**Product**
A hygienic six-axis industrial arm with a suction lance, on a low pedestal, for picking food pieces out of crates and placing them on a conveyor. It works in a guarded cell.

**Who needs it and why**
Food packers buy it through the integrators who build their lines. They lack staff for cold, wet picking work, and every hour of cleaning stops the line.

**Performance**
- 7 kg on the tool flange, lance included, centred up to 100 mm ahead of the flange and 50 mm off its axis
- 927 mm reach from the base axis to the wrist centre
- Axis speeds, base to flange: 375, 315, 410, 550, 550 and 1000°/s
- ±180° at the base
- Repeatability ±0.1 mm
- Lift 0.5 kg pieces from the floor of a 200 mm deep crate, with nothing wider than 30 mm below its rim

**Hygiene**
- IP69, with a daily washdown by hot jets and foam
- No exposed screw heads or outside cables on the arm; tool hoses excepted
- Food-grade lubricants

**Limits and duty**
- At most 60 kg with pedestal and lance
- Footprint within 250 mm square
- Two shifts a day
- Holds its pose when power fails
- Mechanical stops on the three main axes
- Keeps its position count through 12 months without power

**Must fit**
- Cell frame: four M10 bolts on 52 x 132 mm
- Tools: ISO 9409-1-31.5-4-M5
- Existing controller cabinet: 200 V three-phase for motors, 24 V for brakes, 1 kVA in all
- The plant's vacuum supply, about 0.7 bar below the room

**Business**
- 400 a year
- A premium product: cleaning time and uptime count for more than purchase price
- The maker is a robot builder with machining, sheet-metal, welding, gear, coating and assembly shops, and regular suppliers of castings, forgings, extrusions, mouldings, springs, electronics and drive parts

---

**What the load asks of each joint**

The worst static case is, within 1%, the arm stretched out level. The payload's centre then lies 445 + 442 + 90 + 100 = 1077 mm from the shoulder and asks 7 x 9.81 x 1.077 = 74 N·m. With the links' own weight I estimate 165 N·m at the shoulder and 69 at the elbow. At the wrist the lever is √(190² + 50²) = 197 mm, so the payload asks 13.5 N·m of roll and bend. Its 50 mm offset asks 3.4 N·m of the flange axis.

The base axis carries no weight, only inertia. I estimate 16 kg·m² when stretched out, so a peak of 216 N·m brings it to 375°/s in about half a second.

**Where the motors go**

A motor in line with its reducer is the simplest joint. At the shoulder that is a 138 mm motor behind a 44 mm gear, 182 mm in all, where the barrel is 122 mm long. The 230 mm wide lower arm would grow by 60 mm. Instead, the shoulder and elbow motors lie across the web of the lower arm and drive by toothed belts. A 6 mm aluminium plate holds both and leads their heat into the casting.

A one-sided lower arm would save a cheek, but the harness would have to pass through the gear. A hollow reducer with a 147 mm flange does not fit a 131 mm barrel, and it is rated at only 76 N·m. So the lower arm is a fork, with the gear on the left and a hollow trunnion for the harness on the right.

The two bearings also share side loads. The base's 216 N·m across the shoulder's 71.5 mm bearing span gives 3.0 kN, against 27.7 kN for the crossed roller bearing and 11.4 kN for the ball bearing.

**Six drives**

Strain wave gears give the ratio in one stage without play. Rated torques, at an efficiency of 0.7 to 0.73:

- Base: 1.27 x 52/32 x 50 x 0.73 = 75 N·m. A spur pair offsets the motor, so the axis stays hollow. The motor slides into mesh until the play is gone.
- Shoulder: 1.91 x 38/30 x 100 x 0.73 = 176 N·m against 165.
- Elbow: 1.27 x 22/20 x 80 x 0.73 = 82 N·m against 69.
- Roll: 0.66 x 50 x 0.7 = 23 N·m against about 14. A frameless motor leaves the middle free for cables.
- Bend: the gear limits it to 24 N·m, against about 14.
- Flange: 0.36 x 50 x 0.7 = 12.6 N·m, rated at 12, against 3.4.

Speed leaves less room. At 550°/s the bend motor turns at 91.7 x 50 x 32/22 = 6667 rpm, and at 315°/s the shoulder motor at 52.5 x 100 x 38/30 = 6650; their limit is 6700. The shoulder's and the flange's gears run in oil, at 5250 and 8333 rpm. Each motor has a spring-applied brake and an absolute encoder.

**A skin that can be hosed**

The links are A356 castings, treated to T6 and painted white. Stainless steel would need no paint. But the base casting holds about 1.5 million mm³, or 4 kg; in stainless at the same wall it would weigh 12 kg. Those 8 kg exceed the 6.6 kg that remain under the mass limit. Thin welded sheet would be lighter, but would need long seams ground on every double curve.

Sand casting suits 400 a year and the cored, hollow shapes. Bores, seats and threads are milled afterwards. Stainless is used for the pedestal, foot plate, tool flange and lance.

Screws through the covers would leave 13 heads in the jet. Here each cover carries grooved studs. Cone-point screws from behind or below draw all but one of the studs in, and silicone plugs close the holes. The long foam gaskets lie in rebates with a lip behind them, so the jet cannot push them inward; the fork covers' short end gaskets are only bonded to a step.

Nine blue fluororubber seals close the joints. Eight are face seals, whose lips bend by 0.5 mm on polished stainless tracks; the ninth runs on the rim of the tool flange. A membrane vent in the foot plate levels the pressure.

**Full turn, yet a stop**

A fixed dog and block cannot allow 360° of travel, because both have width. A dog on the turntable therefore pushes a loose slider along a groove in the base, onto a rubber buffer at either end. The slider swings 16° each way, which puts contact one degree past ±180°. Shoulder and elbow have simple dogs that meet rubber pads.

**Cables and air inside**

The harness rises through a 30 mm steel tube in the base axis, crosses shoulder and elbow through their trunnions, and runs through a 17 mm acetal tube in the roll axis. Eleven lines fill half of that last tube. Lined clips, and a tie beyond the roll, keep the twist where there is length to take it.

Motor and earth leads end at a connector under the base, signal and Ethernet leads at M12 plugs beside it. The encoder leads end at a board in the base, which the connector feeds. Two air lines end at ports on the forearm. From there two hoses join in a Y piece and feed the lance from outside.

**Reaching into the crate**

The lance is an 18 mm tube with a 26 mm bellows cup, 227 mm long below its collar. At 0.7 bar the cup pulls 531 mm² x 0.07 = 37 N; it is rated at half of that, 18 N. A 0.5 kg piece accelerated upward at 2 g needs 14.7 N.

**Other pieces**

Gear cases, trunnions, hubs and shafts are turned. Hubs and shafts are steel, and so are the shoulder's gear case and trunnion, which carry the most load; the other gear cases and trunnions are 7075. The spur gears are hobbed, hardened and ground. Plates, seal tracks and pedestal sheets are laser cut, and gaskets are cut from sheet. Motors, reducers, bearings, shaft seals, belts, brakes, encoders and connectors are bought.

**Building and servicing it**

Work goes from the base outward. The turret is screwed on from below through eight holes in the base's deck, and then the gear pan closes them. The lower arm slides over the shoulder barrel. Trunnions and input shafts enter from outside, so the joints can later be opened from there. Belts and harness follow, then the covers and a 0.1 bar leak test. A hatch in the pedestal gives access to bolts, plugs and the backup cell.

**Check against the brief**

- Payload: static torque met on paper at every axis. The shoulder has only 6% in hand on an estimated weight, so the links must be weighed; above 176 N·m it needs a larger motor and gear.
- Reach: met, 40 + 445 + 442 = 927 mm.
- Speeds: motor rpm met on paper on the four axes with complete servo motors, of which bend and shoulder have less than 1% in hand. Torque at speed isn't shown: raising the stretched arm at 315°/s takes 165 x 5.5 / 0.73 = 1240 W from a 600 W motor, so its short-time curve must be checked. The frameless roll and flange motors have no stated top speed, so their 4583 and 8333 rpm are to be tested.
- ±180° at the base: met, the stop acts at 181°.
- Repeatability: to be tested.
- Crate: met, 227 mm of lance for 200 mm of depth, 26 mm at its widest against 30. Grip on wet food is to be tested.
- Mass: met, 53.4 kg of 60.
- Footprint: met, 227 mm of 250 over the hatch screws.
- IP69: to be tested. I estimate that a fork cover's nose lifts 0.3 mm of its gasket's 1 mm squeeze in the leak test. Paint life under foam is also open, as is that of the fluororubber, which hot alkali can attack; both must be soaked in the plant's cleaners.
- No screw heads or outside cables: met on the arm. A hexagon socket in the test plug would hold dirt, so its head is smooth and round, and is turned with soft-jawed pliers. It is 18 mm wide; at 30 mm, like the caps on the M12 sockets, it would run 1.5 mm into the air fitting beside it. Off the arm itself, twelve polished hexagon heads show on the pedestal's hatch and the lance's collar. The zero marks at the joints, up to 2.5 mm wide, also need brushing out.
- Food-grade lubricants: met on paper. The gears run in food-grade grease and oil, and the bought bearings are ordered with food-grade grease, those inside motors and reducers included.
- Two shifts: to be tested, chiefly for motor heat in the lower arm. The life of gears and belts has to be worked out from the cycle's torques and speeds.
- Holding without power: brakes on all axes; to be tested loaded.
- Mechanical stops: missed; they catch a slow overrun only. A full-speed run at the base carries ½ x 16 x 6.5² = 340 J, and a buffer takes 34 J at half its length. The controller's limits should prevent that case but can fail, so the stops of all three axes must be made to catch the arm at full speed and load, without help from motor or brake. The room for that in the base and the barrels has to be worked out, and links and bearings checked for the blow, which far exceeds the 3.0 kN reckoned above.
- Position count: met on paper, 2.4 Ah / 0.2 mA = 12 000 h, or 16 months.
- Cabinet: voltages met for motors and brakes; the encoders also need 5 V from it, which is to be confirmed. The motors' ratings add up to 2000 W, and the shoulder alone can draw more than 1240, so the cycle's mean and peak power must be worked out before release, and the 1 kVA must be tested in the real cycle.
- Frame: met, four 11 mm holes on 52 x 132 mm. Tool flange: met for bolt circle, dowel, 20 mm bore and 40 mm rim. The blue seal runs on a rim of 55 mm, so the flange's front is stepped down to 40 mm, over a length of 6 mm. That leaves no room for an O-ring outside the screws, so it lies on the step, and the lance's collar reaches back to it.
- Vacuum supply: it connects at two 6 mm push-in fittings under the base; the flow through the arm's 4 mm tubes is to be tested.
- Cost: not costed.
- Cleaning time and uptime: open; a washdown is to be timed, and service intervals are to be set.

One more point is open: with the lance's hose fitted, the flange may turn only a quarter turn each way. Only the cell's program holds it there, and the buyer has yet to be asked whether that is enough for placing.

I have yet to draw the stronger stops; the model below still lacks them. I won't release it without them.

design.py (build123d, millimetres) builds the pieces and their assembly, and ends with product, the parts list, where each made piece names the folder of its shop programs. Part 1 of 7:

FILE: design.py
"""Hygienic six-axis arm, 7 kg payload and 927 mm reach, with its suction lance and the head of its pedestal.

Every link is drawn in its own frame: x forward, y to the left (the drive side; the harness runs on the right), z up.
Round pieces are drawn about z, at their stations along the joint's axis. Profiles list (diameter, station, chamfer).
"""
import math
from collections import namedtuple
from functools import cache

from build123d import *


# Axes
SWIVEL, SHOULDER, ELBOW, ROLL, BEND, TWIST = 14, 1.5, 4.5, 0, 83, 0
SWIVEL_RANGE, SHOULDER_RANGE, ELBOW_RANGE = (-180, 180), (-65, 145), (-190, 70)
ROLL_RANGE, BEND_RANGE, TWIST_RANGE = (-190, 190), (-135, 135), (-360, 360)
PEDESTAL_H = 120  # only the head of the pedestal
SHOULDER_X, SHOULDER_Z, ARM_L, ELBOW_RISE, FOREARM_L, FLANGE_X = 40, 330, 445, 40, 440, 90
ZERO_MARK, ZERO_DIP = (2.5, 1), 30  # two drilled dimples face each other across every joint at its zero, and show the motor's turn after a lost count

# Fits and standard fasteners
LEAD, SLIP, WIDE_SLIP, BOND = 0.5, 0.03, 0.12, 0.04  # lead-in chamfer; off a spigot; off one of over 150 or of plastic; glue line on a diameter
TIGHT, SNUG, SEATED, PRESS = 0.01, 0.006, 0.02, 0.08  # interference of dowels and ground bearing seats; of a miniature bearing; in a bored casting; between turned pieces
EDGE, BOSS_EDGE = 0.3, 0.5  # edges that a hand meets are broken, and the covers' gaskets begin behind the break; a boss that is faced has its bevel cast on
NIP, FLOAT = 0.1, 0.3  # gap under a ring that clamps a bearing; end play of a shaft's second bearing
PITCH = {2: 0.4, 2.5: 0.45, 3: 0.5, 4: 0.7, 5: 0.8, 6: 1, 8: 1.25, 9.73: 0.907, 10: 1.5, 16: 1.5, 20: 1.5, 55: 0.75}
CLEAR = {2: 2.4, 3: 3.4, 4: 4.5, 5: 5.5, 6: 6.6, 8: 9, 10: 11}
CAP_HEAD = {2: (3.8, 1.5), 3: (5.5, 2.5), 4: (7, 3), 5: (8.5, 4), 6: (10, 5), 8: (13, 6), 10: (16, 8)}  # ISO 4762: head, key; all screws go in with threadlocker
BUTTON_HEAD = {3: (5.7, 2), 4: (7.6, 2.5), 5: (9.5, 3), 6: (10.5, 4)}  # ISO 7380: head, key
SUNK_HEAD = 2.24  # ISO 10642: head over thread
KEYS = {8: (3, 1.8, 1.4, 6), 11: (4, 2.5, 1.8, 12), 14: (5, 3, 2.3, 12)}  # DIN 6885, sized as on servo motors, by shaft: width, depth in the shaft, depth in the hub, length
G_EIGHTH = 9.73  # G1/8
HEX_HEAD, SEAL_WASHER = {4: (7, 2.8), 5: (8, 3.5)}, {5: (5.7, 9, 1)}  # ISO 4017: across flats, height; bonded seal: bore, outside, thickness
PULL_THREAD = {3: (2, 4), 4: (2.5, 6), 5: (3, 6)}  # pull dowels, by diameter: thread, its depth
SHAFT_CLIP = {11: (10.5, 1, 1.8, 3.3), 14: (13.4, 1, 2.1, 3.5)}  # DIN 471, by shaft: groove, thickness, back, lug
BORE_RING = {24: (25.2, 1.2, 2.2), 28: (29.4, 1.2, 2.4)}  # spiral rings without lugs for the grooves of DIN 472, by bore: groove, thickness, width
GROOVE_PLAY, DOWEL_PLAY, DOWEL_SLOT = 0.1, 0.02, 1  # a retaining ring's groove is so much wider; where a welded plate has two dowels, the second stands in a slot that points at the first

# Bought drive parts; the gears run in semi-fluid food-grade grease, the fast ones of shoulder and twist in food-grade oil; all bearings are ordered with food-grade grease
Bearing = namedtuple("Bearing", "bore od width")
Cup = namedtuple("Cup", "name od width pcd screws screw length teeth_d boss boss_t bore boss_pcd boss_screws boss_screw proud hub shaft grams")
Hollow = namedtuple("Hollow", "name od flange pcd screw body depth face length bore shaft out_d out_pcd out_screws out_screw in_d in_pcd in_screw grams")
Servo = namedtuple("Servo", "name size length pilot pcd screw shaft reach tapped grams oil_seal side_sockets", defaults=[None, False])
Frameless = namedtuple("Frameless", "name od stack heads gap_d bore slots grams")
Brake = namedtuple("Brake", "name od length bore pcd screw grams")
Belt = namedtuple("Belt", "pitch teeth width gear_teeth motor_teeth back land tooth")
CUP_32 = Cup("strain wave reducer, high-torque cup component set 32, 100 to 1, 178 N m, 433 peak, 7000 rpm in oil", 110, 14, 100, 12, 5, 44, 81.28, 52, 6.8, 26, 40, 8, 8, 6.2, 31.4, 14, (445, 178, 267))
CUP_25 = Cup("strain wave reducer, high-torque cup component set 25, 80 to 1, 82 N m, 178 peak", 85, 10, 75, 12, 4, 37, 63.5, 40, 5.3, 20, 30, 8, 6, 5.2, 25.1, 11, (210, 84, 126))
CUP_20 = Cup("strain wave reducer, short cup component set 20, 50 to 1, 24 N m mean, 39 peak", 70, 6, 62, 12, 3, 14, 50.8, 32, 3, 16, 24, 8, 4, 0, 16, 8, (65, 25, 40))
CUP_17 = Cup("strain wave reducer, short cup component set 17, 50 to 1, 18 N m mean, 23 peak, 10000 rpm in oil", 60, 5, 54, 12, 3, 12.5, 43.18, 27.2, 3, 11, 19.5, 8, 4, 0, 14, 8, (50, 18, 32))
HOLLOW_32 = Hollow("strain wave reducer, hollow unit 32 with output spigot, 50 to 1, 76 N m, bore 36", 147, 11, 132, 5, 115, 32.5, 25, 65.5, 36, 44, 97, 72, 12, 5, 54, 45, 4, (3060, 900, 400))
HOLLOW_20 = Hollow("strain wave reducer, hollow unit 20 with output spigot, 50 to 1, 25 N m, bore 21", 95, 8, 84, 3, 74, 25.5, 19, 51.5, 21, 26, 62, 46, 8, 4, 34, 27.5, 3, (938, 276, 120))
HOLLOW_SCREWS, INPUT_SCREWS = 12, 6
SWIVEL_SERVO = Servo("AC servo motor 400 W, 200 V, 1.27 N m, 6700 rpm, 60 frame, short shaft, with oil seal, 24 V brake and absolute encoder", 60, 120, 50, 70, 5, 14, 22, False, 1600, Bearing(17, 30, 5))
SHOULDER_SERVO = Servo("AC servo motor 600 W, 200 V, 1.91 N m, 6700 rpm, 60 frame tapped, short shaft, with 24 V brake and absolute encoder", 60, 138, 50, 70, 5, 14, 25, True, 2000)
ELBOW_SERVO = Servo("AC servo motor 400 W, 200 V, 1.27 N m, 6700 rpm, 60 frame tapped, short shaft, with 24 V brake and absolute encoder", 60, 120, 50, 70, 5, 14, 25, True, 1600)
BEND_SERVO = Servo("AC servo motor 150 W, 200 V, 0.48 N m, 6700 rpm, 40 frame tapped, short shaft, side sockets, with 24 V brake and absolute encoder", 40, 108, 30, 46, 4, 8, 12.5, True, 700, side_sockets=True)
SIDE_SOCKET, SIDE_PLUG_L = (7.5, 13.6, 6), 12  # they face aft, into the forearm's hollow
SERVO_FLANGE, SERVO_PILOT, SERVO_COLLAR, SERVO_BRAKE, SERVO_ENCODER = 8, 2.5, 4, 22, 20
ROLL_MOTOR = Frameless("frameless servo motor 70 x 10, 200 V winding, 0.66 N m, 270 W", 70, 10, 5, 51, 40, 18, (105, 65, 60))
TWIST_MOTOR = Frameless("frameless servo motor 38 x 22, 200 V winding, 0.36 N m, 180 W", 38, 22, 4, 22, 14, 12, (77, 30, 34))
WINDING_AIR = 1.5  # at least, between the end windings and any metal
ROLL_BRAKE = Brake("slim spring-applied brake 0.9 N m, 24 V, 6 W, bore 40", 72, 17, 40, 63, 3, (230, 40))
TWIST_BRAKE = Brake("slim spring-applied brake 0.25 N m, 24 V, 4 W, bore 6", 39, 17, 6, 32, 2, (85, 10))
ENCODER_T, THIN_BALLS = 8, 28
BEARING_SEAL = (0.6, 0.3, 0.2)  # a bearing's non-contact seals: thickness, how far sunk, gap to the inner ring
SHOULDER_BELT, ELBOW_BELT = Belt(5, 92, 12, 38, 30, 1.2, 0.57, 2), Belt(5, 118, 12, 22, 20, 1.2, 0.57, 2)  # 5GT; the runs pass clear of the motors' screws
BEND_BELT = Belt(3, 135, 6, 32, 22, 0.8, 0.38, 1.15)  # 3GT
WASHER_T = 1.2
SLEEVE_T, SLEEVE_L = 0.28, 11  # hard, ground wear sleeves, where a shaft seal would run on a casting
GREASE_PLUG, SQUEEZE = 5, 0.75  # short M5 screws with thread sealant close each gear's inlet and outlet; an O-ring's room, in cords

# Joint seals: blue fluororubber rings bonded into one link; their lips run on polished tracks bonded to the next
Seal = namedtuple("Seal", "bore seat od depth gap land track")
SWIVEL_SEAL, SHOULDER_SEAL = Seal(178, 184, 187, 3, 8, 176, 188), Seal(118, 122, 126, 3, 6.5, 115, 127)
ELBOW_SEAL, BEND_SEAL = Seal(96, 102, 105, 3, 6.5, 95, 106), Seal(74, 78, 81, 2.7, 4, 68, 82)  # the roll takes the elbow's
TRACK_T, LIP_BENT, LIP_H, LIP_W = 0.5, 0.5, 2.5, 1.1  # the lips bend by 0.5, a fifth of their height; they are drawn free
TRACK_BEVEL = 0.3  # leads the lips in; slip foils cover them while a fork goes on, and are then drawn out

# Covers show no fixing: cone screws from behind or below draw their grooved studs to the floor of their holes, and white plugs seal the screws in
GASKET_T, END_GASKET_T, SEAM, RIM = 3, 1.5, 1, 5  # soft closed-cell silicone foam, bonded to the link and squeezed by a third; drawn unsqueezed
REBATE, GASKET_LIP = 1, 1  # the covers' gaskets lie in a rebate, and a lip behind them takes the jet's push
STUD_D, STUD_L, STUD_THREAD, STUD_THREAD_L, STUD_GROOVE, STUD_WAIST, STUD_RELIEF = 8, 17, 4, 6, 12.8, 3.5, (3, 1.1)
STUD_SHANK, STUD_SLOT, STUD_HOLE, STUD_LEAD = 7, (1.5, 1), 8.2, 1  # only a short land guides a stud, so that a cover may tilt as it comes off
CONE_SCREW, CONE_SCREW_L, CONE_THREAD_L, CONE_TIP, CONE_AT, BOSS_D = 6, 12, 10, 1.5, 2, 14
CONE_WAY, PLUG_D, PLUG_L, PLUG_HEAD, PLUG_SEAT, DRILL_POINT = 6.2, 7, 4.7, (7.8, 1.2), 8, 118

# Pedestal head and foot plate
FOOT_W, FOOT_R, FOOT_T = 204, 12, 12
PLATE_W, PLATE_T, PLATE_LAND, PLATE_OPENING, PLATE_OPENING_R = 224, 12, 192, (156, 96), 10
BASE_SEAL_T, BASE_SEAL_GAP = 1.5, 1.2
SIDE_T, SIDE_TOP, SIDE_LEAN = 3, 216, 20
STAND_W, STAND_T, STAND_OPENING, STAND_PITCH, STAND_LUG = 168, 10, (144, 140), (52, 132), 26  # the connector's hood drops through it, clear of the lugs for the frame's bolts
HATCH_SIDE, HATCH_EDGE, HATCH_LAP, HATCH_SCREW = 2, 5, 12, (4, 10)  # on the far side: a hand reaches bolts, plugs, air fittings and the cell through it
MOUNT_PITCH, FOOT_PITCH, FOOT_DOWEL = (100, 116), (176, 132), 84
MOUNT_PINS, MOUNT_PIN_D, MOUNT_PIN_SUNK = [(0, 78), (16, -78)], 8, 8  # locate the arm on its pedestal, one way round only
MOUNT_BOSS, MOUNT_THREAD_L = (20, 22), 11  # blind, and welded all round, so that the mounting screws stay outside the sealed room
FOOT_RING = (183, 2.5)
CONNECTOR_X, CONNECTOR_CUT, CONNECTOR_PITCH = 44, (35, 65), (32, 83)  # heavy-duty size 10 B
USER_SOCKETS, USER_AIR, EARTH_AT, VENT_AT = [(-58, -15), (-58, 15)], [(-28, -12), (-28, 12)], (10, 16), (-43, 35)
CELL_AT, CELL_SIZE, CELL_THREAD, CELL_FLOOR, CELL_NECK = (-3, -16), (14.5, 50.5), 20, -40, (4, 10)  # size AA, changed from outside
BOARD_Y, BOARD_SIZE, BOARD_PITCH, BOARD_T, BOARD_Z = -57, (76, 44), (68, 36), 1.6, 8
BOARD_PLUGS, BOARD_FEED, BOARD_CELL = [(x, y) for y in (15, 6) for x in (-20, 0, 20)], (16, -15), (-10, -9)  # one plug an encoder, the controller's and the cell's
PLUG_Z = BOARD_Z + BOARD_T + 5.5

# Base and swivel drive
BASE_SECTIONS = [(0, FOOT_W, FOOT_R), (172, 197, 95), (194, 195, 96), (200, 189, 93.5)]  # height, width, corner radius
BASE_ROOM = [(18, 188, 15), (167, 184, 89)]
BASE_H, BASE_OPENING, DECK_Z, SWIVEL_Z = 200, 180, 170, 190
STOCK = 2.5  # on cast faces that are machined
# The six links are A356-T6: the foundry solution treats, quenches and ages them to 70 HB or more before the first cut; listed as A356
PAN_D, PAN_BORE, PAN_Z, PAN_FLOOR, PAN_PILOT_H, PAN_PCD = 177, 138, 128, 8, 6, 168
PAN_RIM_RING, PINION_ROOM = (140, 2), 28  # the rim's O-ring lies inside the ways of the turret's screws; the motor's hole runs on up the wall, past the pinion
MODULE, WHEEL_TEETH, PINION_TEETH, GEAR_Z, BACKLASH = 1.25, 52, 32, 138.5, 0.02
SWIVEL_MOTOR_Y = MODULE * (WHEEL_TEETH + PINION_TEETH) / 2
MESH_PLAY, PAN_RING, PAN_PLUGS = 0.6, (51, 1.5), [(-55, -30), (55, -30)]  # the motor slides on its O-ring until the mesh has no play, and is then screwed tight
TABLE_D, TABLE_Z, TABLE_T, TABLE_PCD, TABLE_SCREWS = 172, 213, 12, 160, 8
TABLE_SCREW_ASIDE = 8  # degrees by which the first screw gives way to the stop dog
SWIVEL_TUBE, TUBE_FLANGE, TUBE_PCD, TUBE_LAND, PAN_SEAL = (34, 30), (58, 3), 50, 9, Bearing(34, 44, 7)
BRACKET, BRACKET_HOLES, BRACKET_CLIP = (30, 14, 5), (12, 24), 22  # steel angle under the pan, where the harness's twist ends: leg, length, wall
TABLE_EARTH = (-55, 0)
# The turntable's dog pushes a slider along its groove, on a rubber buffer at either end, 1 degree past the range. Outlines: degrees to each side, width, corner radius
STOP_R, STOP_PAST, STOP_DEPTH, STOP_PLAY, STOP_POST_H, STOP_DOG_SUNK = 79, 1, 10.2, 0.2, 7, 3
STOP_GROOVE, STOP_FOOT, STOP_POST, STOP_DOG = (53, 16.2, 4.5), (16, 16, 1.5), (5, 10, 1), (10, 10, 2.2)
STOP_SCREW_ANGLE, STOP_SCREW_SINK, STOP_SCREW_L = 6, (11, 3.6), 16
BASE_MARK_D, BASE_MARK_Z, BASE_MARK_APART, BASE_MARK_DEPTH = 12, (5, 15), 6.4, 0.6  # two shallow flutes leave a tick in the middle of each side

# Turret. Rows: station, back, front, half width, widest line, fullness behind it and ahead of it
TURRET_Z = BASE_H + SWIVEL_SEAL.gap
TURRET_ROWS = [(TURRET_Z + TRACK_T, -94.5, 94.5, 94.5, 0, 2, 2), (233, -94.5, 94.5, 94.5, 0, 2, 2), (244, -91.5, 94.5, 89.5, 1, 2, 2), (252, -87, 94.5, 78, 3, 2.2, 2.2),
               (260, -83, 94.5, 66, 6, 2.5, 2.4), (271, -76, 94.5, 59.5, 9, 2.8, 2.6), (288, -65, 94.5, 58, 14, 3, 2.8), (312, -51, 94, 57.5, 20, 3.2, 3),
               (340, -32, 92, 56, 30, 3.6, 3.2), (366, -9, 84, 54, 36, 4, 3.6)]
TURRET_ROOM = [(222, -70, 70, 70, 0, 2, 2), (243, -72, 74, 69, 1, 2, 2), (251, -76, 84, 64, 3, 2.3, 2.3), (260, -75, 88, 56, 6, 2.6, 2.4),
               (271, -69, 88, 53, 9, 2.8, 2.6), (288, -58, 88, 52, 14, 3, 2.8), (312, -44, 87, 51, 20, 3.2, 3), (328, -33, 85, 50, 25, 3.4, 3.1)]

# Shoulder and elbow are built alike: a gear cartridge on the left, a hollow trunnion on the right
Joint = namedtuple("Joint", "cup seal barrel_d barrel roller roller_y case_d ring_pcd ring_screw lip cover_pilot o_ring main input_seal nose dowel dowel_r spline_screw_l pin_l "
                            "support pilot trunnion_pcd trunnion_screw way dog_r sweep")
DOG_ANGLE, DOG_SWEEP, DOG_W, DOG_L, DOG_SCREW, DOG_REACH = 90, 27, 10, 29, 6, 11
OVERRUN, PAD_T, PAD_H = 1, 3, 10  # 1 degree past the range, the stop dog meets a hard rubber pad in the end of its groove
SHOULDER_JOINT = Joint(CUP_32, SHOULDER_SEAL, 131, 61, Bearing(70, 100, 13), 12, 116, 109, 4, Bearing(78, 90, 5), 90, (87, 1.5), Bearing(15, 28, 7), Bearing(18, 24, 3), Bearing(10, 19, 5), 5, 28, 35, 30,
                       Bearing(60, 78, 10), 76, 88, 5, 50, 50, (-SHOULDER_RANGE[1], -SHOULDER_RANGE[0]))
ELBOW_JOINT = Joint(CUP_25, ELBOW_SEAL, 111, 59, Bearing(50, 80, 13), 16, 94, 88, 3, Bearing(58, 70, 5), 68, (66, 1), Bearing(12, 24, 6), Bearing(15, 21, 4), Bearing(8, 16, 5), 4, 20.5, 30, 26,
                    Bearing(50, 65, 7), 62, 74, 4, 42, 41, ELBOW_RANGE)
RING_T, RING_SCREWS, TRUNNION_SCREWS, HUB_PILOT, BULKHEAD_T, SUPPORT_Y = 6, 8, 6, 3, 6.5, 42
SPOT_Y, COVER_T, TRUNNION_T, MAIN_Y, COVER_END, BELT_Y, PULLEY_END = 75, 4, 5, 85, 87.7, 95, 102.5
INPUT_FIT = 0.015  # interference of the input bearings in their covers: it lasts to 45 K above the room
CASE_CORD, CASE_REBATE = 1, 2.6  # the O-ring between gear case and clamp ring lies round the roller bearing, in a rebate so much larger

# Lower arm. An outline runs round circles (x, z, radius); a negative radius is a hollow
ARM_OUTLINE = [(0, 0, 65), (107, 128, -100), (227, 285, -220), (0, ARM_L, 55), (320, 285, 400), (220, 100, 300)]
ARM_FRONT, ARM_HALF, CHEEK_Y, CHEEK_FLOOR, CHEEK_R = 7, 92, 72, 77, 14
ARCH_Z, ARCH_R, CROTCH_Z, CROTCH_R = 98, 24, 248, 60
SCOOP_DEPTH, SCOOP_FLAT, SCOOP_HALF = 8, 42, 66
SCOOP_ROWS = [(ARCH_Z - 1, 23), (100, 16.3), (103.7, 11.9), (108.5, 9.2), (116, SCOOP_DEPTH)]  # z, depth: the web's lower edge is round, and clears the turret beyond the stop
ARM_COVER_ROWS = [(ARM_HALF + SEAM, 0), (99, 0.8), (104, 3.6), (108.5, 9.2), (112.3, 16.6), (114.4, 22.8), (115, 28)]  # y, inset
ARM_COVER_ROOM = [(ARM_HALF, RIM - 0.3), (98, 5.4), (102, 7.8), (105.4, 12.4), (108.6, 18.6), (110.4, 24), (111, 29)]
MOTOR_X, WEB_ROOM, MOTOR_PLATE_T, PLATE_SCREW_X, PLATE_SCREW_Z, TENSION = -40, (68, 105, 241), 6, 20, (98, 248), 1.5
MOTOR_PLATE_BACK, MOTOR_PLATE_FRONT = 31, 40  # from the motors' axes; its ends and its front edge lie on the casting, on thermal paste
ARM_STUDS, ARM_MOUTHS, RIB_Y = [(-28.5, 75), (-29.5, 280), (-16, 378)], (45.5, 48, 48), 85  # a mouth: from a cone screw's point to the skin
Clip = namedtuple("Clip", "d reach width t screw grams")
WIDE_CLIP, CLIP, LEAD_CLIP, THIN_CLIP = Clip(25, 20.5, 12, 1.4, 5, 2.5), Clip(18, 17, 12, 1.4, 5, 1.8), Clip(3.8, 10, 10, 1.2, 4, 0.55), Clip(2.8, 10, 10, 1.2, 4, 0.5)
LINER_BORE = {WIDE_CLIP.d: 17, CLIP.d: 13}  # rubber sleeves in the trunk's clips, which the bundles of 17.8 and 14.4 squeeze; drawn unsqueezed
CLIP_BOSSES = [(WIDE_CLIP, -31, 79, 93), (CLIP, -27, 84, 335)]  # for the harness

# Elbow. Rows: station, bottom, top, half width, widest line, fullness below it and above it
ELBOW_FRONT = 63
ELBOW_ROWS = [(-101, -37, 18, 33, -15, 3.6, 2.4), (-99, -43, 40, 42, -14, 4, 2.3), (-93, -48, 62, 49, -5, 4.2, 2.2), (-82, -52, 81, 53.5, 12, 4.2, 2.1), (-66, -56, 93, 55.6, 30, 4.2, 2),
              (-46, -57, 96.5, 56.5, 40, 4.2, 2), (0, -53, 96.5, 56.5, 40, 4, 2), (25, -44, 96.5, 56.5, 40, 3.4, 2), (42, -28, 96.5, 56.5, 40, 2.5, 2), (54, -17, 96.5, 56.5, 40, 2, 2),
              (ELBOW_FRONT - TRACK_T, -14.5, 94.5, 54.5, 40, 2, 2)]
ELBOW_ROOM = [(-96.5, -34, 20, 31, -14, 3.6, 2.4), (-94, -40, 39, 40, -11, 4, 2.3), (-88.5, -44.5, 59, 45.5, -2, 4.2, 2.2), (-79, -48, 76.5, 49, 14, 4.2, 2.1), (-64, -51.5, 88.5, 50.8, 31, 4.2, 2),
              (-46, -52, 91.5, 51.5, 40, 4.2, 2), (0, -46, 91.5, 51.5, 40, 4, 2), (23, -38, 91.5, 51.5, 40, 3.4, 2), (38, -24, 91.5, 51.5, 40, 2.6, 2), (47.5, -12, 90, 50, 40, 2.2, 2)]
CAP_X, CAP_LEAN = -59, 7.5
CAP_STUDS, CAP_EARTH, CAP_CLIP = [(22, 2), (-34, 26), (-34, -26), (85, 0)], (37, 2), (32, -11)
CAP_TURNS, CAP_MOUTHS = (180, 170, 190), (75.3, 18.1, 18.1)  # three cone screws, all from the underside
BULKHEAD_TOP, ELBOW_WALL, ELBOW_WAY, ELBOW_SPOT, ELBOW_SPOT_H = 30, 50, 36, 56, 6

# Roll drive, inside the forearm's tube
ROLL_X, ROLL_FLANGE, ROLL_CASE_D, ROLL_STATOR_X, ROLL_BEARING_X, ROLL_END = 77, 4, 78, 112, 129, 138
ROLL_BEARING, ROLL_TUBE, ROLL_TUBE_END, ROLL_TUBE_RING, ROLL_PHASE = Bearing(40, 52, 7), (20, 17), 168, (34, 1.8), 22.5
ROLL_LEAD, ROLL_NOTCH, ROLL_PASS = 135, (35.5, 6), (38.5, 8)  # the stator's lead lies in a notch of the housing, and goes in through one in the forearm: radius, width
ANCHOR, ANCHOR_OFFSET, ANCHOR_TIE_AT = (10, 20, 63, 2), 10.5, 13  # angle on two of the brake's screws, where the roll's twist ends: foot, leg, length, wall; from the axis; along the leg
TIE_W, TIE_T, TIE_HOLE = 3.6, 1.1, 4.2

# Forearm
FOREARM_X = ELBOW_FRONT + ELBOW_SEAL.gap
FOREARM_TUBE = [(0, FOREARM_X), (106, FOREARM_X), (110, FOREARM_X + 3), (110, 172), (105, 180), (0, 180)]
HUMP_ROWS = [(165, -54, 54, 54, 0, 2, 2), (200, -53, 53.5, 51.5, 0, 2.4, 2.4), (260, -50, 51, 47, 0, 3, 3), (300, -46.5, 47.5, 44, 0, 3.6, 3.6), (340, -41, 41, 40, 0, 4.4, 4.4)]
FOREARM_ROOM = [(170, -48, 48, 48, 0, 2, 2), (200, -48, 48, 43, 0, 2.5, 2.5), (260, -44, 45, 41, 0, 3.4, 3.4), (318, -37, 37, 40, 0, 4.4, 4.4), (342, -27, 27, 39, 0, 4.4, 4.4), (362, -8, 8, 37, 0, 3, 3)]
FORK_R, FORK_HALF, FORK_GAP, FORK_FLOOR, FORK_W, CROWN, FORK_DRAFT = 42, 53, 45.5, 49, 130, 4.4, 0.3
RAMP_X, RAMP_SHRINK, FORK_COVER_X, WEDGE_X = 176, 0.74, 196, 377
FORK_BREAK_X = FORK_COVER_X + 5  # the rims' edges are broken from here on, where the cutter clears the ramp
FORK_ROOT, FORK_FILLET, FORK_DISH = 41, 8, (86, 116)  # the cheeks' inner faces at the wedge, their blend into it, and the cone in which they thin toward the wrist
PULLEY_ROOM_Y, PULLEY_ROOM_D = 61.8, 34  # milled in the cover over each pulley
NOSE_STUD_MORE = 13  # the front stud is longer, so that its cone screw lies clear of the cheek's blend
FORK_STUDS, FORK_TURNS, FORK_MOUTHS, WINDOW = (215, 350), (90, 45), (40, 17), (228, 308, 46)  # each cone screw stands square to the skin
FORK_RIB = [(262, FORK_R - 4), (305, 24), (385, 24), (FOREARM_L, FORK_R - 4)]  # x, z: the cover's walls thicken round its front stud, and hold its nose down
FORK_CLIPS, NOSE_CLIP_X, FORK_EARTH, CORE_EARTH = [(250, 31), (250, -31)], 364, (240, 31), [(240, -31), (264, -30)]  # x, z on the cheeks' floors
POWER_PLUG, SIGNAL_PLUG, ROLL_PLUGS, TWIST_PLUGS = (10, 28), (8, 28), [(220, 22, -12), (220, 9, -16)], [(324, -54.5, -13), (324, -54.5, 13)]  # in reach behind the fork's covers
PORT_Z, PORT_T, PORT_SOCKETS, PORT_AIR, PORT_VENT = 51, 2, [(208, -20), (208, 20)], [(231, 0), (250, 0)], (271, 0)
PORT_OUTLINE = [(208, -20, 17), (271, 0, 10), (208, 20, 17)]

# Bend drive
WRIST_R, WRIST_HALF = 42, 40
BEND_FACE = WRIST_HALF + BEND_SEAL.gap + TRACK_T
BEND_ROLLER, BEND_ROLLER_Y, BEND_LIP, BEND_RING, BEND_ISLAND, BEND_HUB = Bearing(60, 76, 8), 24.5, Bearing(70, 78, 4), (54, 1), 50, (12, 5)
BEND_SPOT, BEND_COVER_T, BEND_COVER_PILOT, BEND_PIN_L = 47.5, 2.5, 56, 12
BEND_SNAP, BEND_RIM = (79.2, 3, 0.8, 8), 71.8  # the roller bearing's snap ring: outside, width, thickness, gap; it and the grease seal pass over the carrier's rim
LOCK_THREAD, LOCK_NECK, LOCK_L, LOCK_RELIEF, LOCK_FLANGE, LOCK_PINS = 55, 53.8, 5, 1.5, (64, 0.9), (59.5, 2.5)  # the ring that clamps its inner ring; circle and size of the holes for a pin spanner
BEND_MAIN, BEND_INPUT_SEAL, BEND_NOSE = Bearing(10, 19, 5), Bearing(12, 19, 3), Bearing(4, 9, 4)
BEND_BOSS, PULLEY_RECESS = 23, (24.5, 1.3)  # the gear's pulley is recessed over the boss of its bearing
BEND_SUPPORT, BEND_PILOT, BEND_TRUNNION_PCD, BEND_WAY = Bearing(40, 52, 7), 48, 56, 33
BEND_PLATE, BEND_PLATE_PITCH, BEND_BELT_Y, FLAT = (56, 70, 3), (40, 58), 56.3, 0.5

# Wrist and flange drive
SNOUT_X, SNOUT_D, NECK_D = 80, 76, 66
TWIST_REAR, TWIST_STATOR_X, TWIST_FRONT_X, TWIST_SPLINE_X, TWIST_ROLLER_X, TWIST_COLLAR_X = -4, 8, 36, 50.5, 64, 69
TWIST_BACK, TWIST_FRONT, TWIST_ROLLER = Bearing(6, 13, 5), Bearing(10, 19, 5), Bearing(30, 55, 10)
TWIST_INPUT_SEAL, TWIST_LIP, TWIST_O_RING = Bearing(10, 17, 3), Bearing(40, 47, 4), (46, 1)  # the oil seal leaves the roller bearing a shoulder of 4
TWIST_CASE_D, TWIST_FLANGE_T, TWIST_FLAT, TWIST_EARTH_X, TWIST_LEAD_X, GROMMET_HOLE = 42, 3, (28, 42), 39, 5, 5.5
TWIST_RING_D, TWIST_RING_T, TWIST_RING_PCD, TWIST_RING_SCREWS, TWIST_RING_NOTCH = 72, 4, 66, 6, (6, 1.8)
TWIST_PIN_L, TWIST_PIN_SUNK, DIAMOND_LAND, DIAMOND_FLANK = 12, 4, 0.6, 30  # a dowel and a diamond pin locate the circular spline; their pitch may be out by 0.09
KEYHOLE_D, KEYHOLE_X = 12, 20  # the motor's leads and its earth lug go in through these
BUSH_D, BUSH_T, BUSH_Y, BUSH_HOLES = 48, 4, 25.5, [(TWIST_LEAD_X, 0, 4), (-4, 12.5, 3)]  # x, z, lead
FLANGE_D, FLANGE_PCD, FLANGE_RECESS, FLANGE_RING = 55, 31.5, 20, (40, 1.5)  # ISO 9409-1-31.5-4-M5
FLANGE_STEP = (40, 6)  # the front has the standard's rim, ahead of the one that the seal runs on: diameter, length

# Suction lance and its hoses
COLLAR_D, COLLAR_L, COLLAR_FLAT, COLLAR_NOSE = 50, 17, 23, (19, 6)
COLLAR_SCREW = (5, 25)  # stainless hexagon heads on bonded seals: no socket or counterbore faces the food
LANCE_D, LANCE_BORE, LANCE_SPIGOT, LANCE_SPIGOT_L, LANCE_END, CUP_L = 18, 8, 16, 9, 302, 38
Y_PIECE, Y_ANGLE, Y_PITCH, Y_REACH = (284, 0, 154), 42, 12, 15

# Frames of the links, and the ways that a round piece's z may point in them
BASE = Pos(0, 0, PEDESTAL_H)
TURRET = BASE * Rot(0, 0, SWIVEL)
SHOULDER_AXIS, ELBOW_AXIS, ROLL_AXIS, BEND_AXIS = Pos(SHOULDER_X, 0, SHOULDER_Z), Pos(0, 0, ARM_L), Pos(0, 0, ELBOW_RISE), Pos(FOREARM_L, 0, 0)
ARM = TURRET * SHOULDER_AXIS * Rot(0, SHOULDER, 0)
HEAD = ARM * ELBOW_AXIS * Rot(0, ELBOW, 0)
FOREARM = HEAD * ROLL_AXIS * Rot(ROLL, 0, 0)
WRIST = FOREARM * BEND_AXIS * Rot(0, BEND, 0)
TOOL = WRIST * Rot(TWIST, 0, 0)
UP, DOWN, LEFT, RIGHT, AHEAD, BACK = Location(), Rot(180, 0, 0), Rot(-90, 0, 0), Rot(90, 0, 0), Rot(0, 90, 0), Rot(0, -90, 0)
CAP = Pos(CAP_X, 0, 0) * Rot(0, CAP_LEAN - 90, 0)
STANDING, HANGING = (Align.CENTER, Align.CENTER, Align.MIN), (Align.CENTER, Align.CENTER, Align.MAX)


# Sketches and features that many pieces share

def section(profile):
    """Half section of a round piece, through (diameter, station) or (diameter, station, chamfer)."""
    corners, points = [Vector(p[0] / 2, p[1]) for p in profile], []
    for k, corner in enumerate(corners):
        cut = profile[k][2] if len(profile[k]) > 2 else 0
        points += [corner + (other - corner).normalized() * cut for other in (corners[k - 1], corners[(k + 1) % len(corners)])] if cut else [corner]
    with BuildSketch(Plane.XZ) as sketch:
        with BuildLine():
            Polyline(*points, close=True)
        make_face()
    return sketch.sketch


def turned(profile):
    with BuildPart() as part:
        revolve(section(profile), Axis.Z)
    return part.part


def tube(bore, od, low, high, edge=0):
    return turned([(bore, low, edge * bool(bore)), (od, low, edge), (od, high, edge), (bore, high, edge * bool(bore))])


def contour(circles, inset=0, plane=Plane.XY):
    """The outline that runs anticlockwise round the circles, on their common tangents."""
    rounds, runs = [(Vector(x, y), r - inset) for x, y, r in circles], []
    for (a, ra), (b, rb) in zip(rounds, rounds[1:] + rounds[:1]):
        out = (b - a).normalized().rotate(Axis.Z, -math.degrees(math.acos((ra - rb) / (b - a).length)))
        runs.append((a + out * ra, b + out * rb))
    with BuildSketch(plane) as sketch:
        with BuildLine():
            for (start, end), (onward, _) in zip(runs, runs[1:] + runs[:1]):
                Line(start, end)
                TangentArc(end, onward, tangent=end - start)
        make_face()
    return sketch.sketch


def kidney(radius, start, sweep, width, z):
    with BuildSketch(Plane.XY.offset(z)) as sketch:
        SlotArc(Edge.make_circle(radius, start_angle=start, end_angle=start + sweep), width)
    return sketch.sketch


def sector(radius, middle, half, width, corner, z):
    """A length of a ring, so many degrees to each side of its middle, with radial ends."""
    with BuildSketch(Plane.XY.offset(z)) as sketch:
        with BuildLine():
            inner, outer = [CenterArc((0, 0), radius + side * width / 2, middle - half, 2 * half, mode=Mode.PRIVATE) for side in (-1, 1)]
            add([inner, outer])
            Line(inner @ 0, outer @ 0)
            Line(inner @ 1, outer @ 1)
        make_face()
        fillet(sketch.vertices(), corner)
    return sketch.sketch


def flowing(rows, plane, count=24):
    """A smooth body through rows of rounded sections, on curves that never overshoot them."""
    steps = [math.hypot(b[0] - a[0], max(abs(v - u) for u, v in zip(a[1:4], b[1:4]))) for a, b in zip(rows, rows[1:])]
    rates = [[(v - u) / h for u, v in zip(a, b)] for a, b, h in zip(rows, rows[1:], steps)]
    slopes = [rates[0], *([2 * p * q / (p + q) if p * q > 0 else 0 for p, q in zip(a, b)] for a, b in zip(rates, rates[1:])), rates[-1]]
    sections = []
    for i in range(count):
        s, k = i * sum(steps) / (count - 1), 0
        while k < len(steps) - 1 and s > steps[k]:
            s, k = s - steps[k], k + 1
        t, h = s / steps[k], steps[k]
        at, low, high, half, mid, n_low, n_high = [(1 + 2 * t) * (1 - t) ** 2 * a + t * (1 - t) ** 2 * h * p + t * t * (3 - 2 * t) * b + t * t * (t - 1) * h * q
                                                   for a, b, p, q in zip(rows[k], rows[k + 1], slopes[k], slopes[k + 1])]
        points = []
        for j in range(16, 48):
            u, v = math.cos(j * math.pi / 16), math.sin(j * math.pi / 16)
            n, reach = (n_high, high - mid) if u > 0 else (n_low, mid - low)
            size = (abs(u) ** n + abs(v) ** n) ** (-1 / n)
            points.append(plane.from_local_coords((mid + reach * u * size, half * v * size, at)))
        sections.append(Wire([Edge.make_spline(points, periodic=True, parameters=list(range(33)))]))
    return Solid.make_loft(sections)


ALONG = Plane(origin=(0, 0, 0), x_dir=(0, 0, 1), z_dir=(1, 0, 0))


def circle_of(pcd, count, z, start=0, way=UP):
    return [Rot(0, 0, start + 360 * k / count) * Pos(pcd / 2, 0, z) * way for k in range(count)]


def corners_of(pitch, z, way=UP):
    return [Pos(sx * pitch[0] / 2, sy * pitch[1] / 2, z) * way for sx, sy in ((1, 1), (-1, 1), (-1, -1), (1, -1))]


def spots(points, z, way=UP):
    return [Pos(x, y, z) * way for x, y in points]


def within(frame, places):
    return [frame * at for at in places]


def sunk(places, depth):
    return [at * Pos(0, 0, -depth) for at in places]


def cut(tool, places):
    with Locations(*places):
        add(tool, mode=Mode.SUBTRACT)


def join(body, places):
    with Locations(*places):
        add(body)


def drill(places, d, depth):
    cut(tube(0, d, -depth, 0), places)


def tap(places, d, reach):
    """A blind thread for a screw that goes in by reach: tapped two pitches deeper, drilled two more."""
    thread, core = reach + 2 * PITCH[d], round(d - PITCH[d], 1)
    cut(turned([(0, 0), (d, 0), (d, -thread), (core, -thread), (core, -thread - 2 * PITCH[d]), (0, -thread - 2 * PITCH[d])]), places)


def ream(places, d, depth):
    """A blind reamed hole, drilled 1.5 deeper."""
    cut(turned([(0, 0), (d, 0), (d, -depth), (round(d - 0.2, 1), -depth), (round(d - 0.2, 1), -depth - 1.5), (0, -depth - 1.5)]), places)


def facing(place, other):
    """The place, turned about its z until its x points at the other."""
    to = (place.inverse() * other).position
    return place * Rot(0, 0, math.degrees(math.atan2(to.Y, to.X)))


def hole_and_slot(places, d, depth):
    """For two dowels whose pitch may be out."""
    ream(places[:1], d + DOWEL_PLAY, depth)
    with BuildPart() as tool:
        with BuildSketch():
            SlotCenterToCenter(DOWEL_SLOT, d + DOWEL_PLAY)
        extrude(amount=-depth)
    cut(tool.part, [facing(places[1], places[0])])


def countersink(places, d, depth):
    head = SUNK_HEAD * d
    cut(turned([(0, 0), (head, 0), (CLEAR[d], (CLEAR[d] - head) / 2), (CLEAR[d], -depth), (0, -depth)]), places)


def drill_cone(d):
    return d / 2 / math.tan(math.radians(DRILL_POINT / 2))


def spot_drill(places, d, tip):
    """What a drill leaves whose tip goes so far under the place."""
    cut(turned([(0, -tip), (d, drill_cone(d) - tip), (d, 8), (0, 8)]), places)


def ring_room(ring):
    """Diameter and depth of the rebate for an O-ring that is squeezed between two flat faces."""
    return ring[0] + 2 * ring[1] + 0.2, SQUEEZE * ring[1]


Seat = namedtuple("Seat", "at top steps")  # a stepped bore along -z of its place; steps: (diameter, floor, lead-in)


def bore(seat):
    profile, level = [(0, seat.top)], seat.top
    for d, floor, lead in seat.steps:
        profile += ([(d + 2 * lead, level), (d, level - lead)] if lead else [(d, level)]) + [(d, floor)]
        level = floor
    cut(turned(profile + [(0, level)]), [seat.at])


def keyway(shaft, low, high):
    width, _, depth, _ = KEYS[shaft]
    with Locations((0, 0, low)):
        Box(shaft / 2 + depth, width, high - low, align=(Align.MIN, Align.CENTER, Align.MIN), mode=Mode.SUBTRACT)


def key_place(shaft, z):
    return Pos(shaft / 2 - KEYS[shaft][1], 0, z) * AHEAD


def flat(shaft, low, high):
    with Locations((shaft / 2 - FLAT, 0, low)):
        Box(shaft, shaft, high - low, align=(Align.MIN, Align.CENTER, Align.MIN), mode=Mode.SUBTRACT)


def notch(places, width, height):
    """It stands on the place, with its round end about it, and runs out along x."""
    with BuildPart() as tool:
        with BuildSketch():
            with Locations((width, 0)):
                SlotCenterToCenter(2 * width, width)
        extrude(amount=height)
    cut(tool.part, places)


def rim_break(circles, y, way):
    """What the chamfer mill takes off a rim of this outline, which lies at y and looks that way along it."""
    below = Plane.XZ.offset(2 * EDGE * way - y)
    with BuildPart() as tool:
        extrude(contour(circles, -1, below), 3 * EDGE, dir=(0, way, 0))
        extrude(contour(circles, -EDGE, below), 3 * EDGE, dir=(0, way, 0), taper=45, mode=Mode.SUBTRACT)
    return tool.part


def ring_d(bearing):
    """Outside of a ball bearing's inner ring."""
    return round(bearing.bore + 0.32 * (bearing.od - bearing.bore), 1)


def gear_teeth(teeth):
    """Involute spur teeth, 20 degrees, the first on +x."""
    pitch, alpha = MODULE * teeth / 2, math.radians(20)
    base, root, tip = pitch * math.cos(alpha), pitch - 1.25 * MODULE, pitch + MODULE

    def flank(r, k, side):
        roll = math.acos(min(base / r, 1))
        half = (math.pi * MODULE / 2 - BACKLASH) / (2 * pitch) + math.tan(alpha) - alpha - math.tan(roll) + roll
        return Vector(r, 0).rotate(Axis.Z, 360 * k / teeth + side * math.degrees(half))

    with BuildSketch() as sketch:
        with BuildLine():
            for k in range(teeth):
                ThreePointArc(*(flank(r, k, -1) for r in (root, pitch, tip)))
                RadiusArc(flank(tip, k, -1), flank(tip, k, 1), -tip)
                ThreePointArc(*(flank(r, k, 1) for r in (tip, pitch, root)))
                Line(flank(root, k, 1), flank(root, k + 1, -1))
        make_face()
    return sketch.sketch


def belt_run(belt):
    """Pitch radii of the gear's and the motor's pulley, the slant of the runs, and the distance between the axes."""
    r1, r2 = (n * belt.pitch / (2 * math.pi) for n in (belt.gear_teeth, belt.motor_teeth))
    span = belt.teeth * belt.pitch / 2
    for _ in range(30):
        slant = math.asin((r1 - r2) / span)
        span = (belt.teeth * belt.pitch - r1 * (math.pi + 2 * slant) - r2 * (math.pi - 2 * slant)) / (2 * math.cos(slant))
    return r1, r2, slant, span


def belt_point(belt, s, h):
    """The point s along the belt, clockwise from where it leaves the gear's pulley, and h outside its pitch line."""
    r1, r2, slant, span = belt_run(belt)
    run, wrap = span * math.cos(slant), r2 * (math.pi - 2 * slant)
    if s < run:
        return Vector(s, r1 + h).rotate(Axis.Z, -math.degrees(slant))
    if s < run + wrap:
        return Vector(span, 0) + Vector(0, r2 + h).rotate(Axis.Z, -math.degrees(slant + (s - run) / r2))
    if s < 2 * run + wrap:
        return Vector(2 * run + wrap - s, -r1 - h).rotate(Axis.Z, math.degrees(slant))
    return Vector(0, -r1 - h).rotate(Axis.Z, math.degrees(slant - (s - 2 * run - wrap) / r1))


def belt_places(belt, heading):
    """In the gear's frame: the belt, the gear's pulley, the motor, and the motor's pulley, each pulley with a groove on a tooth."""
    span, lie = belt_run(belt)[3], Rot(0, 0, heading)
    first = belt_point(belt, (belt.teeth - 0.5) * belt.pitch, 0)
    second = belt_point(belt, (math.ceil(span / belt.pitch) + 1.5) * belt.pitch, 0) - Vector(span, 0)
    gear, motor = (math.degrees(math.atan2(p.Y, p.X)) for p in (first, second))
    motor += round((180 - motor) * belt.motor_teeth / 360) * 360 / belt.motor_teeth  # its key or set screw lies between the runs
    return lie, lie * Rot(0, 0, gear), Pos((lie * Pos(span, 0, 0)).position), lie * Pos(span, 0, 0) * Rot(0, 0, motor)


# Standard parts

def threaded(head, d, length, key, top):
    tip = min(0.12 * d, 0.6)
    with BuildPart() as screw:
        revolve(section([(0, -length), (d, -length, tip), *head, (0, top)]), Axis.Z)
        with BuildSketch(Plane.XY.offset(top)):
            RegularPolygon(key / 2, 6, major_radius=False)
        extrude(amount=-0.55 * (top or 0.62 * d), mode=Mode.SUBTRACT)
    return screw.part


@cache
def make_cap_screw(d, length):
    head, key = CAP_HEAD[d]
    return threaded([(d, 0), (head, 0), (head, d, 0.1 * d)], d, length, key, d)


@cache
def make_button_screw(d, length):
    (head, key), high = BUTTON_HEAD[d], 0.55 * d
    return threaded([(d, 0), (head, 0), (head, 0.15 * high), (0.9 * head, 0.4 * high), (0.7 * head, 0.8 * high), (0.5 * head, high)], d, length, key, high)


@cache
def make_sunk_screw(d, length):
    return threaded([(d, -0.62 * d), (SUNK_HEAD * d, 0)], d, length, 2 * d / 3, 0)


@cache
def make_set_screw(d, length):
    return threaded([(d, 0)], d, length, d / 2, 0)


@cache
def make_cone_screw():
    """ISO 4027, with its point on z = 0."""
    with BuildPart() as screw:
        revolve(section([(0, 0), (CONE_TIP, 0), (CONE_SCREW, (CONE_SCREW - CONE_TIP) / 2), (CONE_SCREW, CONE_SCREW_L, LEAD), (0, CONE_SCREW_L)]), Axis.Z)
        with BuildSketch(Plane.XY.offset(CONE_SCREW_L)):
            RegularPolygon(CONE_SCREW / 4, 6, major_radius=False)
        extrude(amount=-3.5, mode=Mode.SUBTRACT)
    return screw.part


@cache
def make_sealing_plug():
    head, high = PLUG_HEAD
    with BuildPart() as plug:
        revolve(section([(0, -PLUG_L), (PLUG_D, -PLUG_L, 0.6), (PLUG_D, -high - drill_cone(head - PLUG_D)), (head, -high), (head, 0, 0.3), (0, 0)]), Axis.Z)
        with Locations((head / 2, 0, -high)):
            Box(2, 2.5, high, mode=Mode.SUBTRACT)  # pry notch
    return plug.part


@cache
def make_dowel(d, length):
    return tube(0, d, 0, length, 0.1 * d)


@cache
def make_diamond_pin(d, length, shank):
    """Its round shank is pressed in with the two lands square to the line to the other dowel, which runs along x."""
    head = d - SLIP
    waist = DIAMOND_LAND / 2 + head / 2 * math.tan(math.radians(DIAMOND_FLANK))
    with BuildPart() as pin:
        revolve(section([(0, 0), (d, 0, 0.1 * d), (d, shank), (head, shank), (head, length, 0.1 * d), (0, length)]), Axis.Z)
        with BuildSketch(Plane.XY.offset(shank)):
            Polygon((waist, 0), (DIAMOND_LAND / 2, head / 2), (d, head / 2), (d, -head / 2), (DIAMOND_LAND / 2, -head / 2), align=None)
            mirror(about=Plane.YZ)
        extrude(amount=length - shank, dir=(0, 0, 1), mode=Mode.SUBTRACT)
    return pin.part


@cache
def make_pull_dowel(d, length):
    with BuildPart() as dowel:
        add(make_dowel(d, length))
        drill([Pos(0, 0, length)], *PULL_THREAD[d])
        with Locations((d / 2 - 0.1, 0, 0)):
            Box(d, d, length, align=(Align.MIN, Align.CENTER, Align.MIN), mode=Mode.SUBTRACT)  # lets the air out of a blind hole
    return dowel.part


@cache
def make_hex_screw(d, length):
    flats, high = HEX_HEAD[d]
    corners = flats / math.cos(math.pi / 6) + 0.1
    with BuildPart() as screw:
        add(tube(0, corners, 0, high, (corners - flats) / 2 + 0.05))
        with BuildSketch():
            RegularPolygon(flats / 2, 6, major_radius=False)
        extrude(amount=high, mode=Mode.INTERSECT)
        add(turned([(0, -length), (d, -length, 0.12 * d), (d, 0), (0, 0)]))
    return screw.part


@cache
def make_seal_washer(d):
    """A stainless ring; its rubber lip closes on the screw's shank, and is drawn squeezed"""
    bore, od, t = SEAL_WASHER[d]
    return turned([(d + 0.05, 0.4 * t), (bore, 0), (od, 0), (od, t), (bore, t), (d + 0.05, 0.6 * t)])


@cache
def make_shaft_clip(shaft):
    groove, t, back, lug = SHAFT_CLIP[shaft]
    with BuildPart() as clip:
        with BuildSketch():
            with Locations((back / 4, 0)):
                Circle(groove / 2 + 0.75 * back)
            with PolarLocations((groove + lug) / 2 - 0.2, 2, 160, 80):
                Circle(lug / 2 + 0.2)
                Circle(lug / 4, mode=Mode.SUBTRACT)
            Circle(groove / 2, mode=Mode.SUBTRACT)
            Rectangle(shaft, 1.2, align=(Align.MAX, Align.CENTER), mode=Mode.SUBTRACT)
        extrude(amount=t)
    return clip.part

def split_ring(od, width, t, gap):
    with BuildPart() as ring:
        with BuildSketch():
            Circle(od / 2)
            Circle(od / 2 - width, mode=Mode.SUBTRACT)
            Rectangle(od, gap, align=(Align.MAX, Align.CENTER), mode=Mode.SUBTRACT)
        extrude(amount=t)
    return ring.part


@cache
def make_bore_ring(d):
    """Its two turns are drawn as one"""
    groove, t, width = BORE_RING[d]
    return split_ring(groove, width, t, 2)


@cache
def make_washer(d):
    return tube(d + 0.3, 4 * d, 0, WASHER_T)


@cache
def make_key(shaft):
    width, _, _, length = KEYS[shaft]
    with BuildPart() as key:
        with BuildSketch():
            SlotOverall(length, width)
        extrude(amount=width)
    return key.part


@cache
def make_o_ring(size):
    with BuildPart() as ring:
        Torus(sum(size) / 2, size[1] / 2)
    return ring.part


@cache
def make_standoff():
    with BuildPart() as post:
        add(tube(0, 6.49, 0, BOARD_Z, 0.44))
        with BuildSketch():
            RegularPolygon(5.5 / 2, 6, major_radius=False, rotation=30)
        extrude(amount=BOARD_Z, mode=Mode.INTERSECT)
        add(turned([(0, -6), (3, -6, 0.3), (3, -0.75), (2.35, -0.75), (2.35, 0), (0, 0)]))
        drill([Pos(0, 0, BOARD_Z)], 3, 6)
    return post.part


@cache
def make_ball_inner(bearing):
    return tube(bearing.bore, ring_d(bearing), 0, bearing.width)


@cache
def make_ball_outer(bearing):
    inside = ring_d(bearing) + 0.5
    return turned([(inside, 0), (bearing.od, 0, 0.3), (bearing.od, bearing.width, 0.3), (inside, bearing.width)])


def ball_track(bearing):
    """A thin-section bearing's pitch circle and ball."""
    return (bearing.bore + bearing.od) / 2, (bearing.od - bearing.bore) / 4


def grooved_ring(bearing, bore, od):
    pitch, ball = ball_track(bearing)
    with BuildPart() as ring:
        add(tube(bore, od, 0, bearing.width, 0.04 * bearing.width))
        with Locations((0, 0, bearing.width / 2)):
            Torus(pitch / 2, 0.52 * ball, mode=Mode.SUBTRACT)
    return ring.part


@cache
def make_thin_inner(bearing):
    pitch, ball = ball_track(bearing)
    return grooved_ring(bearing, bearing.bore, pitch - 0.6 * ball)


@cache
def make_thin_outer(bearing):
    pitch, ball = ball_track(bearing)
    return grooved_ring(bearing, pitch + 0.6 * ball, bearing.od)


@cache
def make_sealed_outer(bearing):
    """Its two seals keep the grease in the bearing, and off the brake's lining."""
    (pitch, ball), (thick, inset, gap) = ball_track(bearing), BEARING_SEAL
    with BuildPart() as ring:
        add(make_thin_outer(bearing))
        for low in (inset, bearing.width - inset - thick):
            add(tube(pitch - 0.6 * ball + 2 * gap, pitch + ball, low, low + thick))
    return ring.part


@cache
def make_thin_balls(bearing):
    (pitch, ball), middle = ball_track(bearing), bearing.width / 2
    with BuildPart() as balls:
        add(tube(pitch - 0.35 * ball, pitch + 0.35 * ball, middle - 0.2 * ball, middle + 0.6 * ball))
        with Locations((0, 0, middle)), PolarLocations(pitch / 2, THIN_BALLS):
            Sphere(ball / 2)
    return balls.part


def race(bearing, gap):
    """The track of a crossed roller bearing, as a ridge on its inner ring."""
    pitch, middle, high = (bearing.bore + bearing.od) / 2 - 0.8, bearing.width / 2, (bearing.od - bearing.bore) / 9
    return [(pitch + gap, 0), (pitch + gap, middle - high), (pitch + gap + 2 * high, middle), (pitch + gap, middle + high), (pitch + gap, bearing.width)]


@cache
def make_roller_inner(bearing):
    return turned([(bearing.bore, 0, 0.4), *race(bearing, -0.2), (bearing.bore, bearing.width, 0.4)])


@cache
def make_roller_outer(bearing):
    return turned([(bearing.od, 0, 0.4), *race(bearing, 0.2), (bearing.od, bearing.width, 0.4)])


@cache
def make_shaft_seal(size):
    d, od, w = size
    return turned([(od, 0, 0.3), (od, w, 0.3), (od - 2.4, w), (od - 2.4, 1.2), (d + 4, 1.2), (d + 3, 0.8 * w), (d + 1, 0.8 * w), (d - 0.4, 0.6 * w), (d + 2, 0)])


@cache
def make_wear_sleeve(d):
    return tube(d - 2 * SEATED, d + 2 * SLEEVE_T, 0, SLEEVE_L)


# Strain wave reducers; their fine teeth are drawn as smooth faces

def cup_floor(cup):
    """The flexspline's bolting face, from the seat of the circular spline."""
    return cup.proud + cup.width - cup.length


def spline_pins(cup, z, way=UP):
    """Two dowels of the screws' size centre and clock the circular spline. With the input cover off, they are drawn by their threads."""
    return circle_of(cup.pcd, 2, z, 180 / cup.screws, way)


@cache
def make_circular_spline(cup):
    with BuildPart() as ring:
        revolve(section([(1.002 * cup.teeth_d, 0), (cup.od, 0, LEAD), (cup.od, cup.width, LEAD), (1.002 * cup.teeth_d, cup.width)]), Axis.Z)
        drill(circle_of(cup.pcd, cup.screws, cup.width), cup.screw + 0.5, cup.width)
        drill(spline_pins(cup, cup.width), cup.screw + TIGHT, cup.width)
    return ring.part


@cache
def make_flexspline(cup):
    d, t, low, top = 0.993 * cup.teeth_d, 0.012 * cup.teeth_d, cup_floor(cup), cup.width - 0.3
    with BuildPart() as flex:
        revolve(section([(cup.bore, low), (cup.boss, low), (cup.boss, low + t / 2), (d - t, low + t / 2, 3 * t), (d - t, -t), (d, 0), (d, top), (d - 3 * t, top),
                         (d - 3 * t, low + 1.5 * t, 2.5 * t), (cup.boss, low + 1.5 * t), (cup.boss, low + cup.boss_t), (cup.bore, low + cup.boss_t)]), Axis.Z)
        drill(circle_of(cup.boss_pcd, cup.boss_screws, low + cup.boss_t), CLEAR[cup.boss_screw], cup.boss_t)
    return flex.part


def hub_screw(cup):
    """The place of the wave generator's set screw, square to its key."""
    return Rot(0, 0, 90) * Pos(cup.shaft / 2 + 5, 0, cup.width + cup.proud / 2) * AHEAD


@cache
def make_wave_generator(cup):
    d, top, balls = 0.95 * cup.teeth_d, cup.width - 0.3, 0.82 * cup.teeth_d
    with BuildPart() as plug:
        revolve(section([(cup.shaft, 0), (d, 0), (d, top), (cup.hub, top), (cup.hub, cup.width + cup.proud), (cup.shaft, cup.width + cup.proud)]), Axis.Z)
        cut(tube(balls - 0.06 * cup.teeth_d, balls + 0.06 * cup.teeth_d, top - 1.5, top), [UP])  # between the races of its thin bearing
        if cup.proud:
            keyway(cup.shaft, 0, cup.width + cup.proud)
            drill(sunk([hub_screw(cup)], -4), 4, 10.5)
        else:
            with Locations((cup.shaft / 2 - FLAT + BOND / 2, 0, 0)):
                Box(FLAT, cup.shaft / 2, cup.width, align=(Align.MIN, Align.CENTER, Align.MIN))  # a short set has no hub: its bore has a flat
    return plug.part


def input_end(unit):
    return unit.face + 1 - unit.length


def output_holes(unit):
    return circle_of(unit.out_pcd, unit.out_screws, unit.face)


def input_holes(unit):
    return circle_of(unit.in_pcd, INPUT_SCREWS, input_end(unit), way=DOWN)


@cache
def make_hollow_housing(unit):
    with BuildPart() as housing:
        revolve(section([(unit.shaft + 0.9, -unit.depth), (unit.body, -unit.depth, 0.8), (unit.body, 0), (unit.od, 0, LEAD), (unit.od, unit.flange, LEAD), (unit.body, unit.flange),
                         (unit.body, unit.face - 3, 0.8), (unit.out_d + 0.9, unit.face - 3), (unit.out_d + 0.9, 2), (unit.shaft + 0.9, 2)]), Axis.Z)
        drill(circle_of(unit.pcd, HOLLOW_SCREWS, unit.flange), unit.screw + 0.5, unit.flange)
    return housing.part


@cache
def make_hollow_output(unit):
    with BuildPart() as output:
        add(tube(unit.shaft + 0.9, unit.out_d, 2.3, unit.face, LEAD))
        drill(output_holes(unit), unit.out_screw, 1.8 * unit.out_screw)
    return output.part


@cache
def make_hollow_input(unit):
    low, neck = input_end(unit), -unit.depth - 0.4
    with BuildPart() as shaft:
        revolve(section([(unit.bore, low), (unit.in_d, low, 0.3), (unit.in_d, neck), (unit.shaft, neck), (unit.shaft, unit.face + 1, LEAD), (unit.bore, unit.face + 1)]), Axis.Z)
        drill(input_holes(unit), unit.in_screw, neck - low - 0.4)
    return shaft.part


# Servo motors: the flange on z = 0, the shaft along +z

def servo_holes(servo, z=0, way=UP):
    return circle_of(servo.pcd, 4, z, 45, way)


def servo_key_z(servo):
    return servo.reach - KEYS[servo.shaft][3] / 2 - 2


def servo_block(servo, low, high):
    with BuildPart() as block:
        with BuildSketch(Plane.XY.offset(low)) as outline:
            Rectangle(servo.size, servo.size)
            chamfer(outline.vertices(), 0.3 * servo.size)
        extrude(amount=high - low)
    return block.part


@cache
def make_servo_housing(servo):
    rear = SERVO_BRAKE + SERVO_ENCODER - servo.length
    with BuildPart() as housing:
        with BuildSketch():
            RectangleRounded(servo.size, servo.size, servo.size / 12)
        extrude(amount=-SERVO_FLANGE)
        add(servo_block(servo, rear, -SERVO_FLANGE))
        add(turned([(0, 0), (servo.pilot - SLIP, 0), (servo.pilot - SLIP, SERVO_PILOT, LEAD), (0, SERVO_PILOT)]))
        cut(turned([(0, rear), (0.86 * servo.size, rear), (0.86 * servo.size, -SERVO_FLANGE), (servo.shaft + 3.2, -SERVO_FLANGE), (servo.shaft + 3.2, 3), (0, 3)]), [UP])
        drill(servo_holes(servo), servo.screw if servo.tapped else CLEAR[servo.screw], SERVO_FLANGE)
        if servo.oil_seal:
            drill([Pos(0, 0, SERVO_PILOT)], servo.oil_seal.od, servo.oil_seal.width)
    return housing.part


@cache
def make_servo_stator(servo):
    return tube(0.5 * servo.size, 0.86 * servo.size, SERVO_BRAKE + SERVO_ENCODER - servo.length + 1, -SERVO_FLANGE - 1, 2)


@cache
def make_servo_brake(servo):
    low = SERVO_ENCODER - servo.length
    with BuildPart() as brake:
        add(servo_block(servo, low, low + SERVO_BRAKE))
        drill([Pos(0, 0, low + SERVO_BRAKE)], servo.shaft + 0.2, SERVO_BRAKE)
        if servo.side_sockets:
            with Locations(*servo_sockets(servo)):
                Box(*SIDE_SOCKET, align=HANGING)
    return brake.part


def servo_sockets(servo):
    """The keyed sockets for power with brake, and for the encoder."""
    if servo.side_sockets:
        return [Pos(side * 0.1 * servo.size, servo.size / 2 + SIDE_SOCKET[2], SERVO_ENCODER + SERVO_BRAKE / 2 - servo.length) * LEFT for side in (-1, 1)]
    return [Pos(side * 0.22 * servo.size, 0, -servo.length) * DOWN for side in (-1, 1)]


@cache
def make_servo_encoder(servo):
    with BuildPart() as encoder:
        revolve(section([(0, 6 - servo.length), (0.9 * servo.size, 6 - servo.length, 2), (0.9 * servo.size, SERVO_ENCODER - servo.length), (servo.shaft + 0.2, SERVO_ENCODER - servo.length),
                         (servo.shaft + 0.2, 11 - servo.length), (0, 11 - servo.length)]), Axis.Z)
        if not servo.side_sockets:
            with Locations(*servo_sockets(servo)):
                Box(0.2 * servo.size, 0.34 * servo.size, 6, align=HANGING)
    return encoder.part


@cache
def make_servo_plug():
    """Keyed and latched; it stands on its socket's face."""
    with BuildPart() as plug:
        with BuildSketch():
            RectangleRounded(*SIDE_SOCKET[:2], 1)
        extrude(amount=SIDE_PLUG_L - 3)
        add(tube(0, 6, 0, SIDE_PLUG_L, LEAD))
    return plug.part


@cache
def make_servo_rotor(servo):
    d, magnets, rear = servo.shaft, 0.48 * servo.size, SERVO_BRAKE + SERVO_ENCODER - servo.length
    with BuildPart() as rotor:
        revolve(section([(0, 11.2 - servo.length), (d, 11.2 - servo.length), (d, rear + 0.2), (magnets, rear + 0.2), (magnets, -SERVO_FLANGE - 0.2), (d + 3, -SERVO_FLANGE - 0.2),
                         (d + 3, SERVO_COLLAR), (d, SERVO_COLLAR), (d, servo.reach, LEAD), (0, servo.reach)]), Axis.Z)
        cut(make_key(d), [key_place(d, servo_key_z(servo))])
        if d > 10:
            drill([Pos(0, 0, servo.reach)], 5, 12)
    return rotor.part


# Frameless motors, hollow brakes and ring encoders

@cache
def make_stator(motor):
    with BuildPart() as stack:
        add(tube(motor.gap_d, motor.od, 0, motor.stack))
        with PolarLocations(motor.gap_d / 2, motor.slots):
            Box(2.4, 1.2, motor.stack, align=STANDING, mode=Mode.SUBTRACT)
    return stack.part


@cache
def make_windings(motor):
    with BuildPart() as coils:
        for low in (-motor.heads, motor.stack):
            add(tube(motor.gap_d + 2.6, motor.od - 4, low, low + motor.heads, 1))
    return coils.part


def winding_room(motor):
    return motor.od - 4 + 2 * WINDING_AIR


@cache
def make_magnet_rotor(motor):
    with BuildPart() as rotor:
        add(tube(motor.bore, motor.gap_d - 1.2, -2, motor.stack + 2))
        with Locations((0, 0, -2)), PolarLocations(motor.gap_d / 2 - 0.6, motor.slots + 2):
            Box(3, 0.5, motor.stack + 4, align=STANDING, mode=Mode.SUBTRACT)  # between the magnets
    return rotor.part


def brake_holes(brake, z):
    return circle_of(brake.pcd, 3, z)
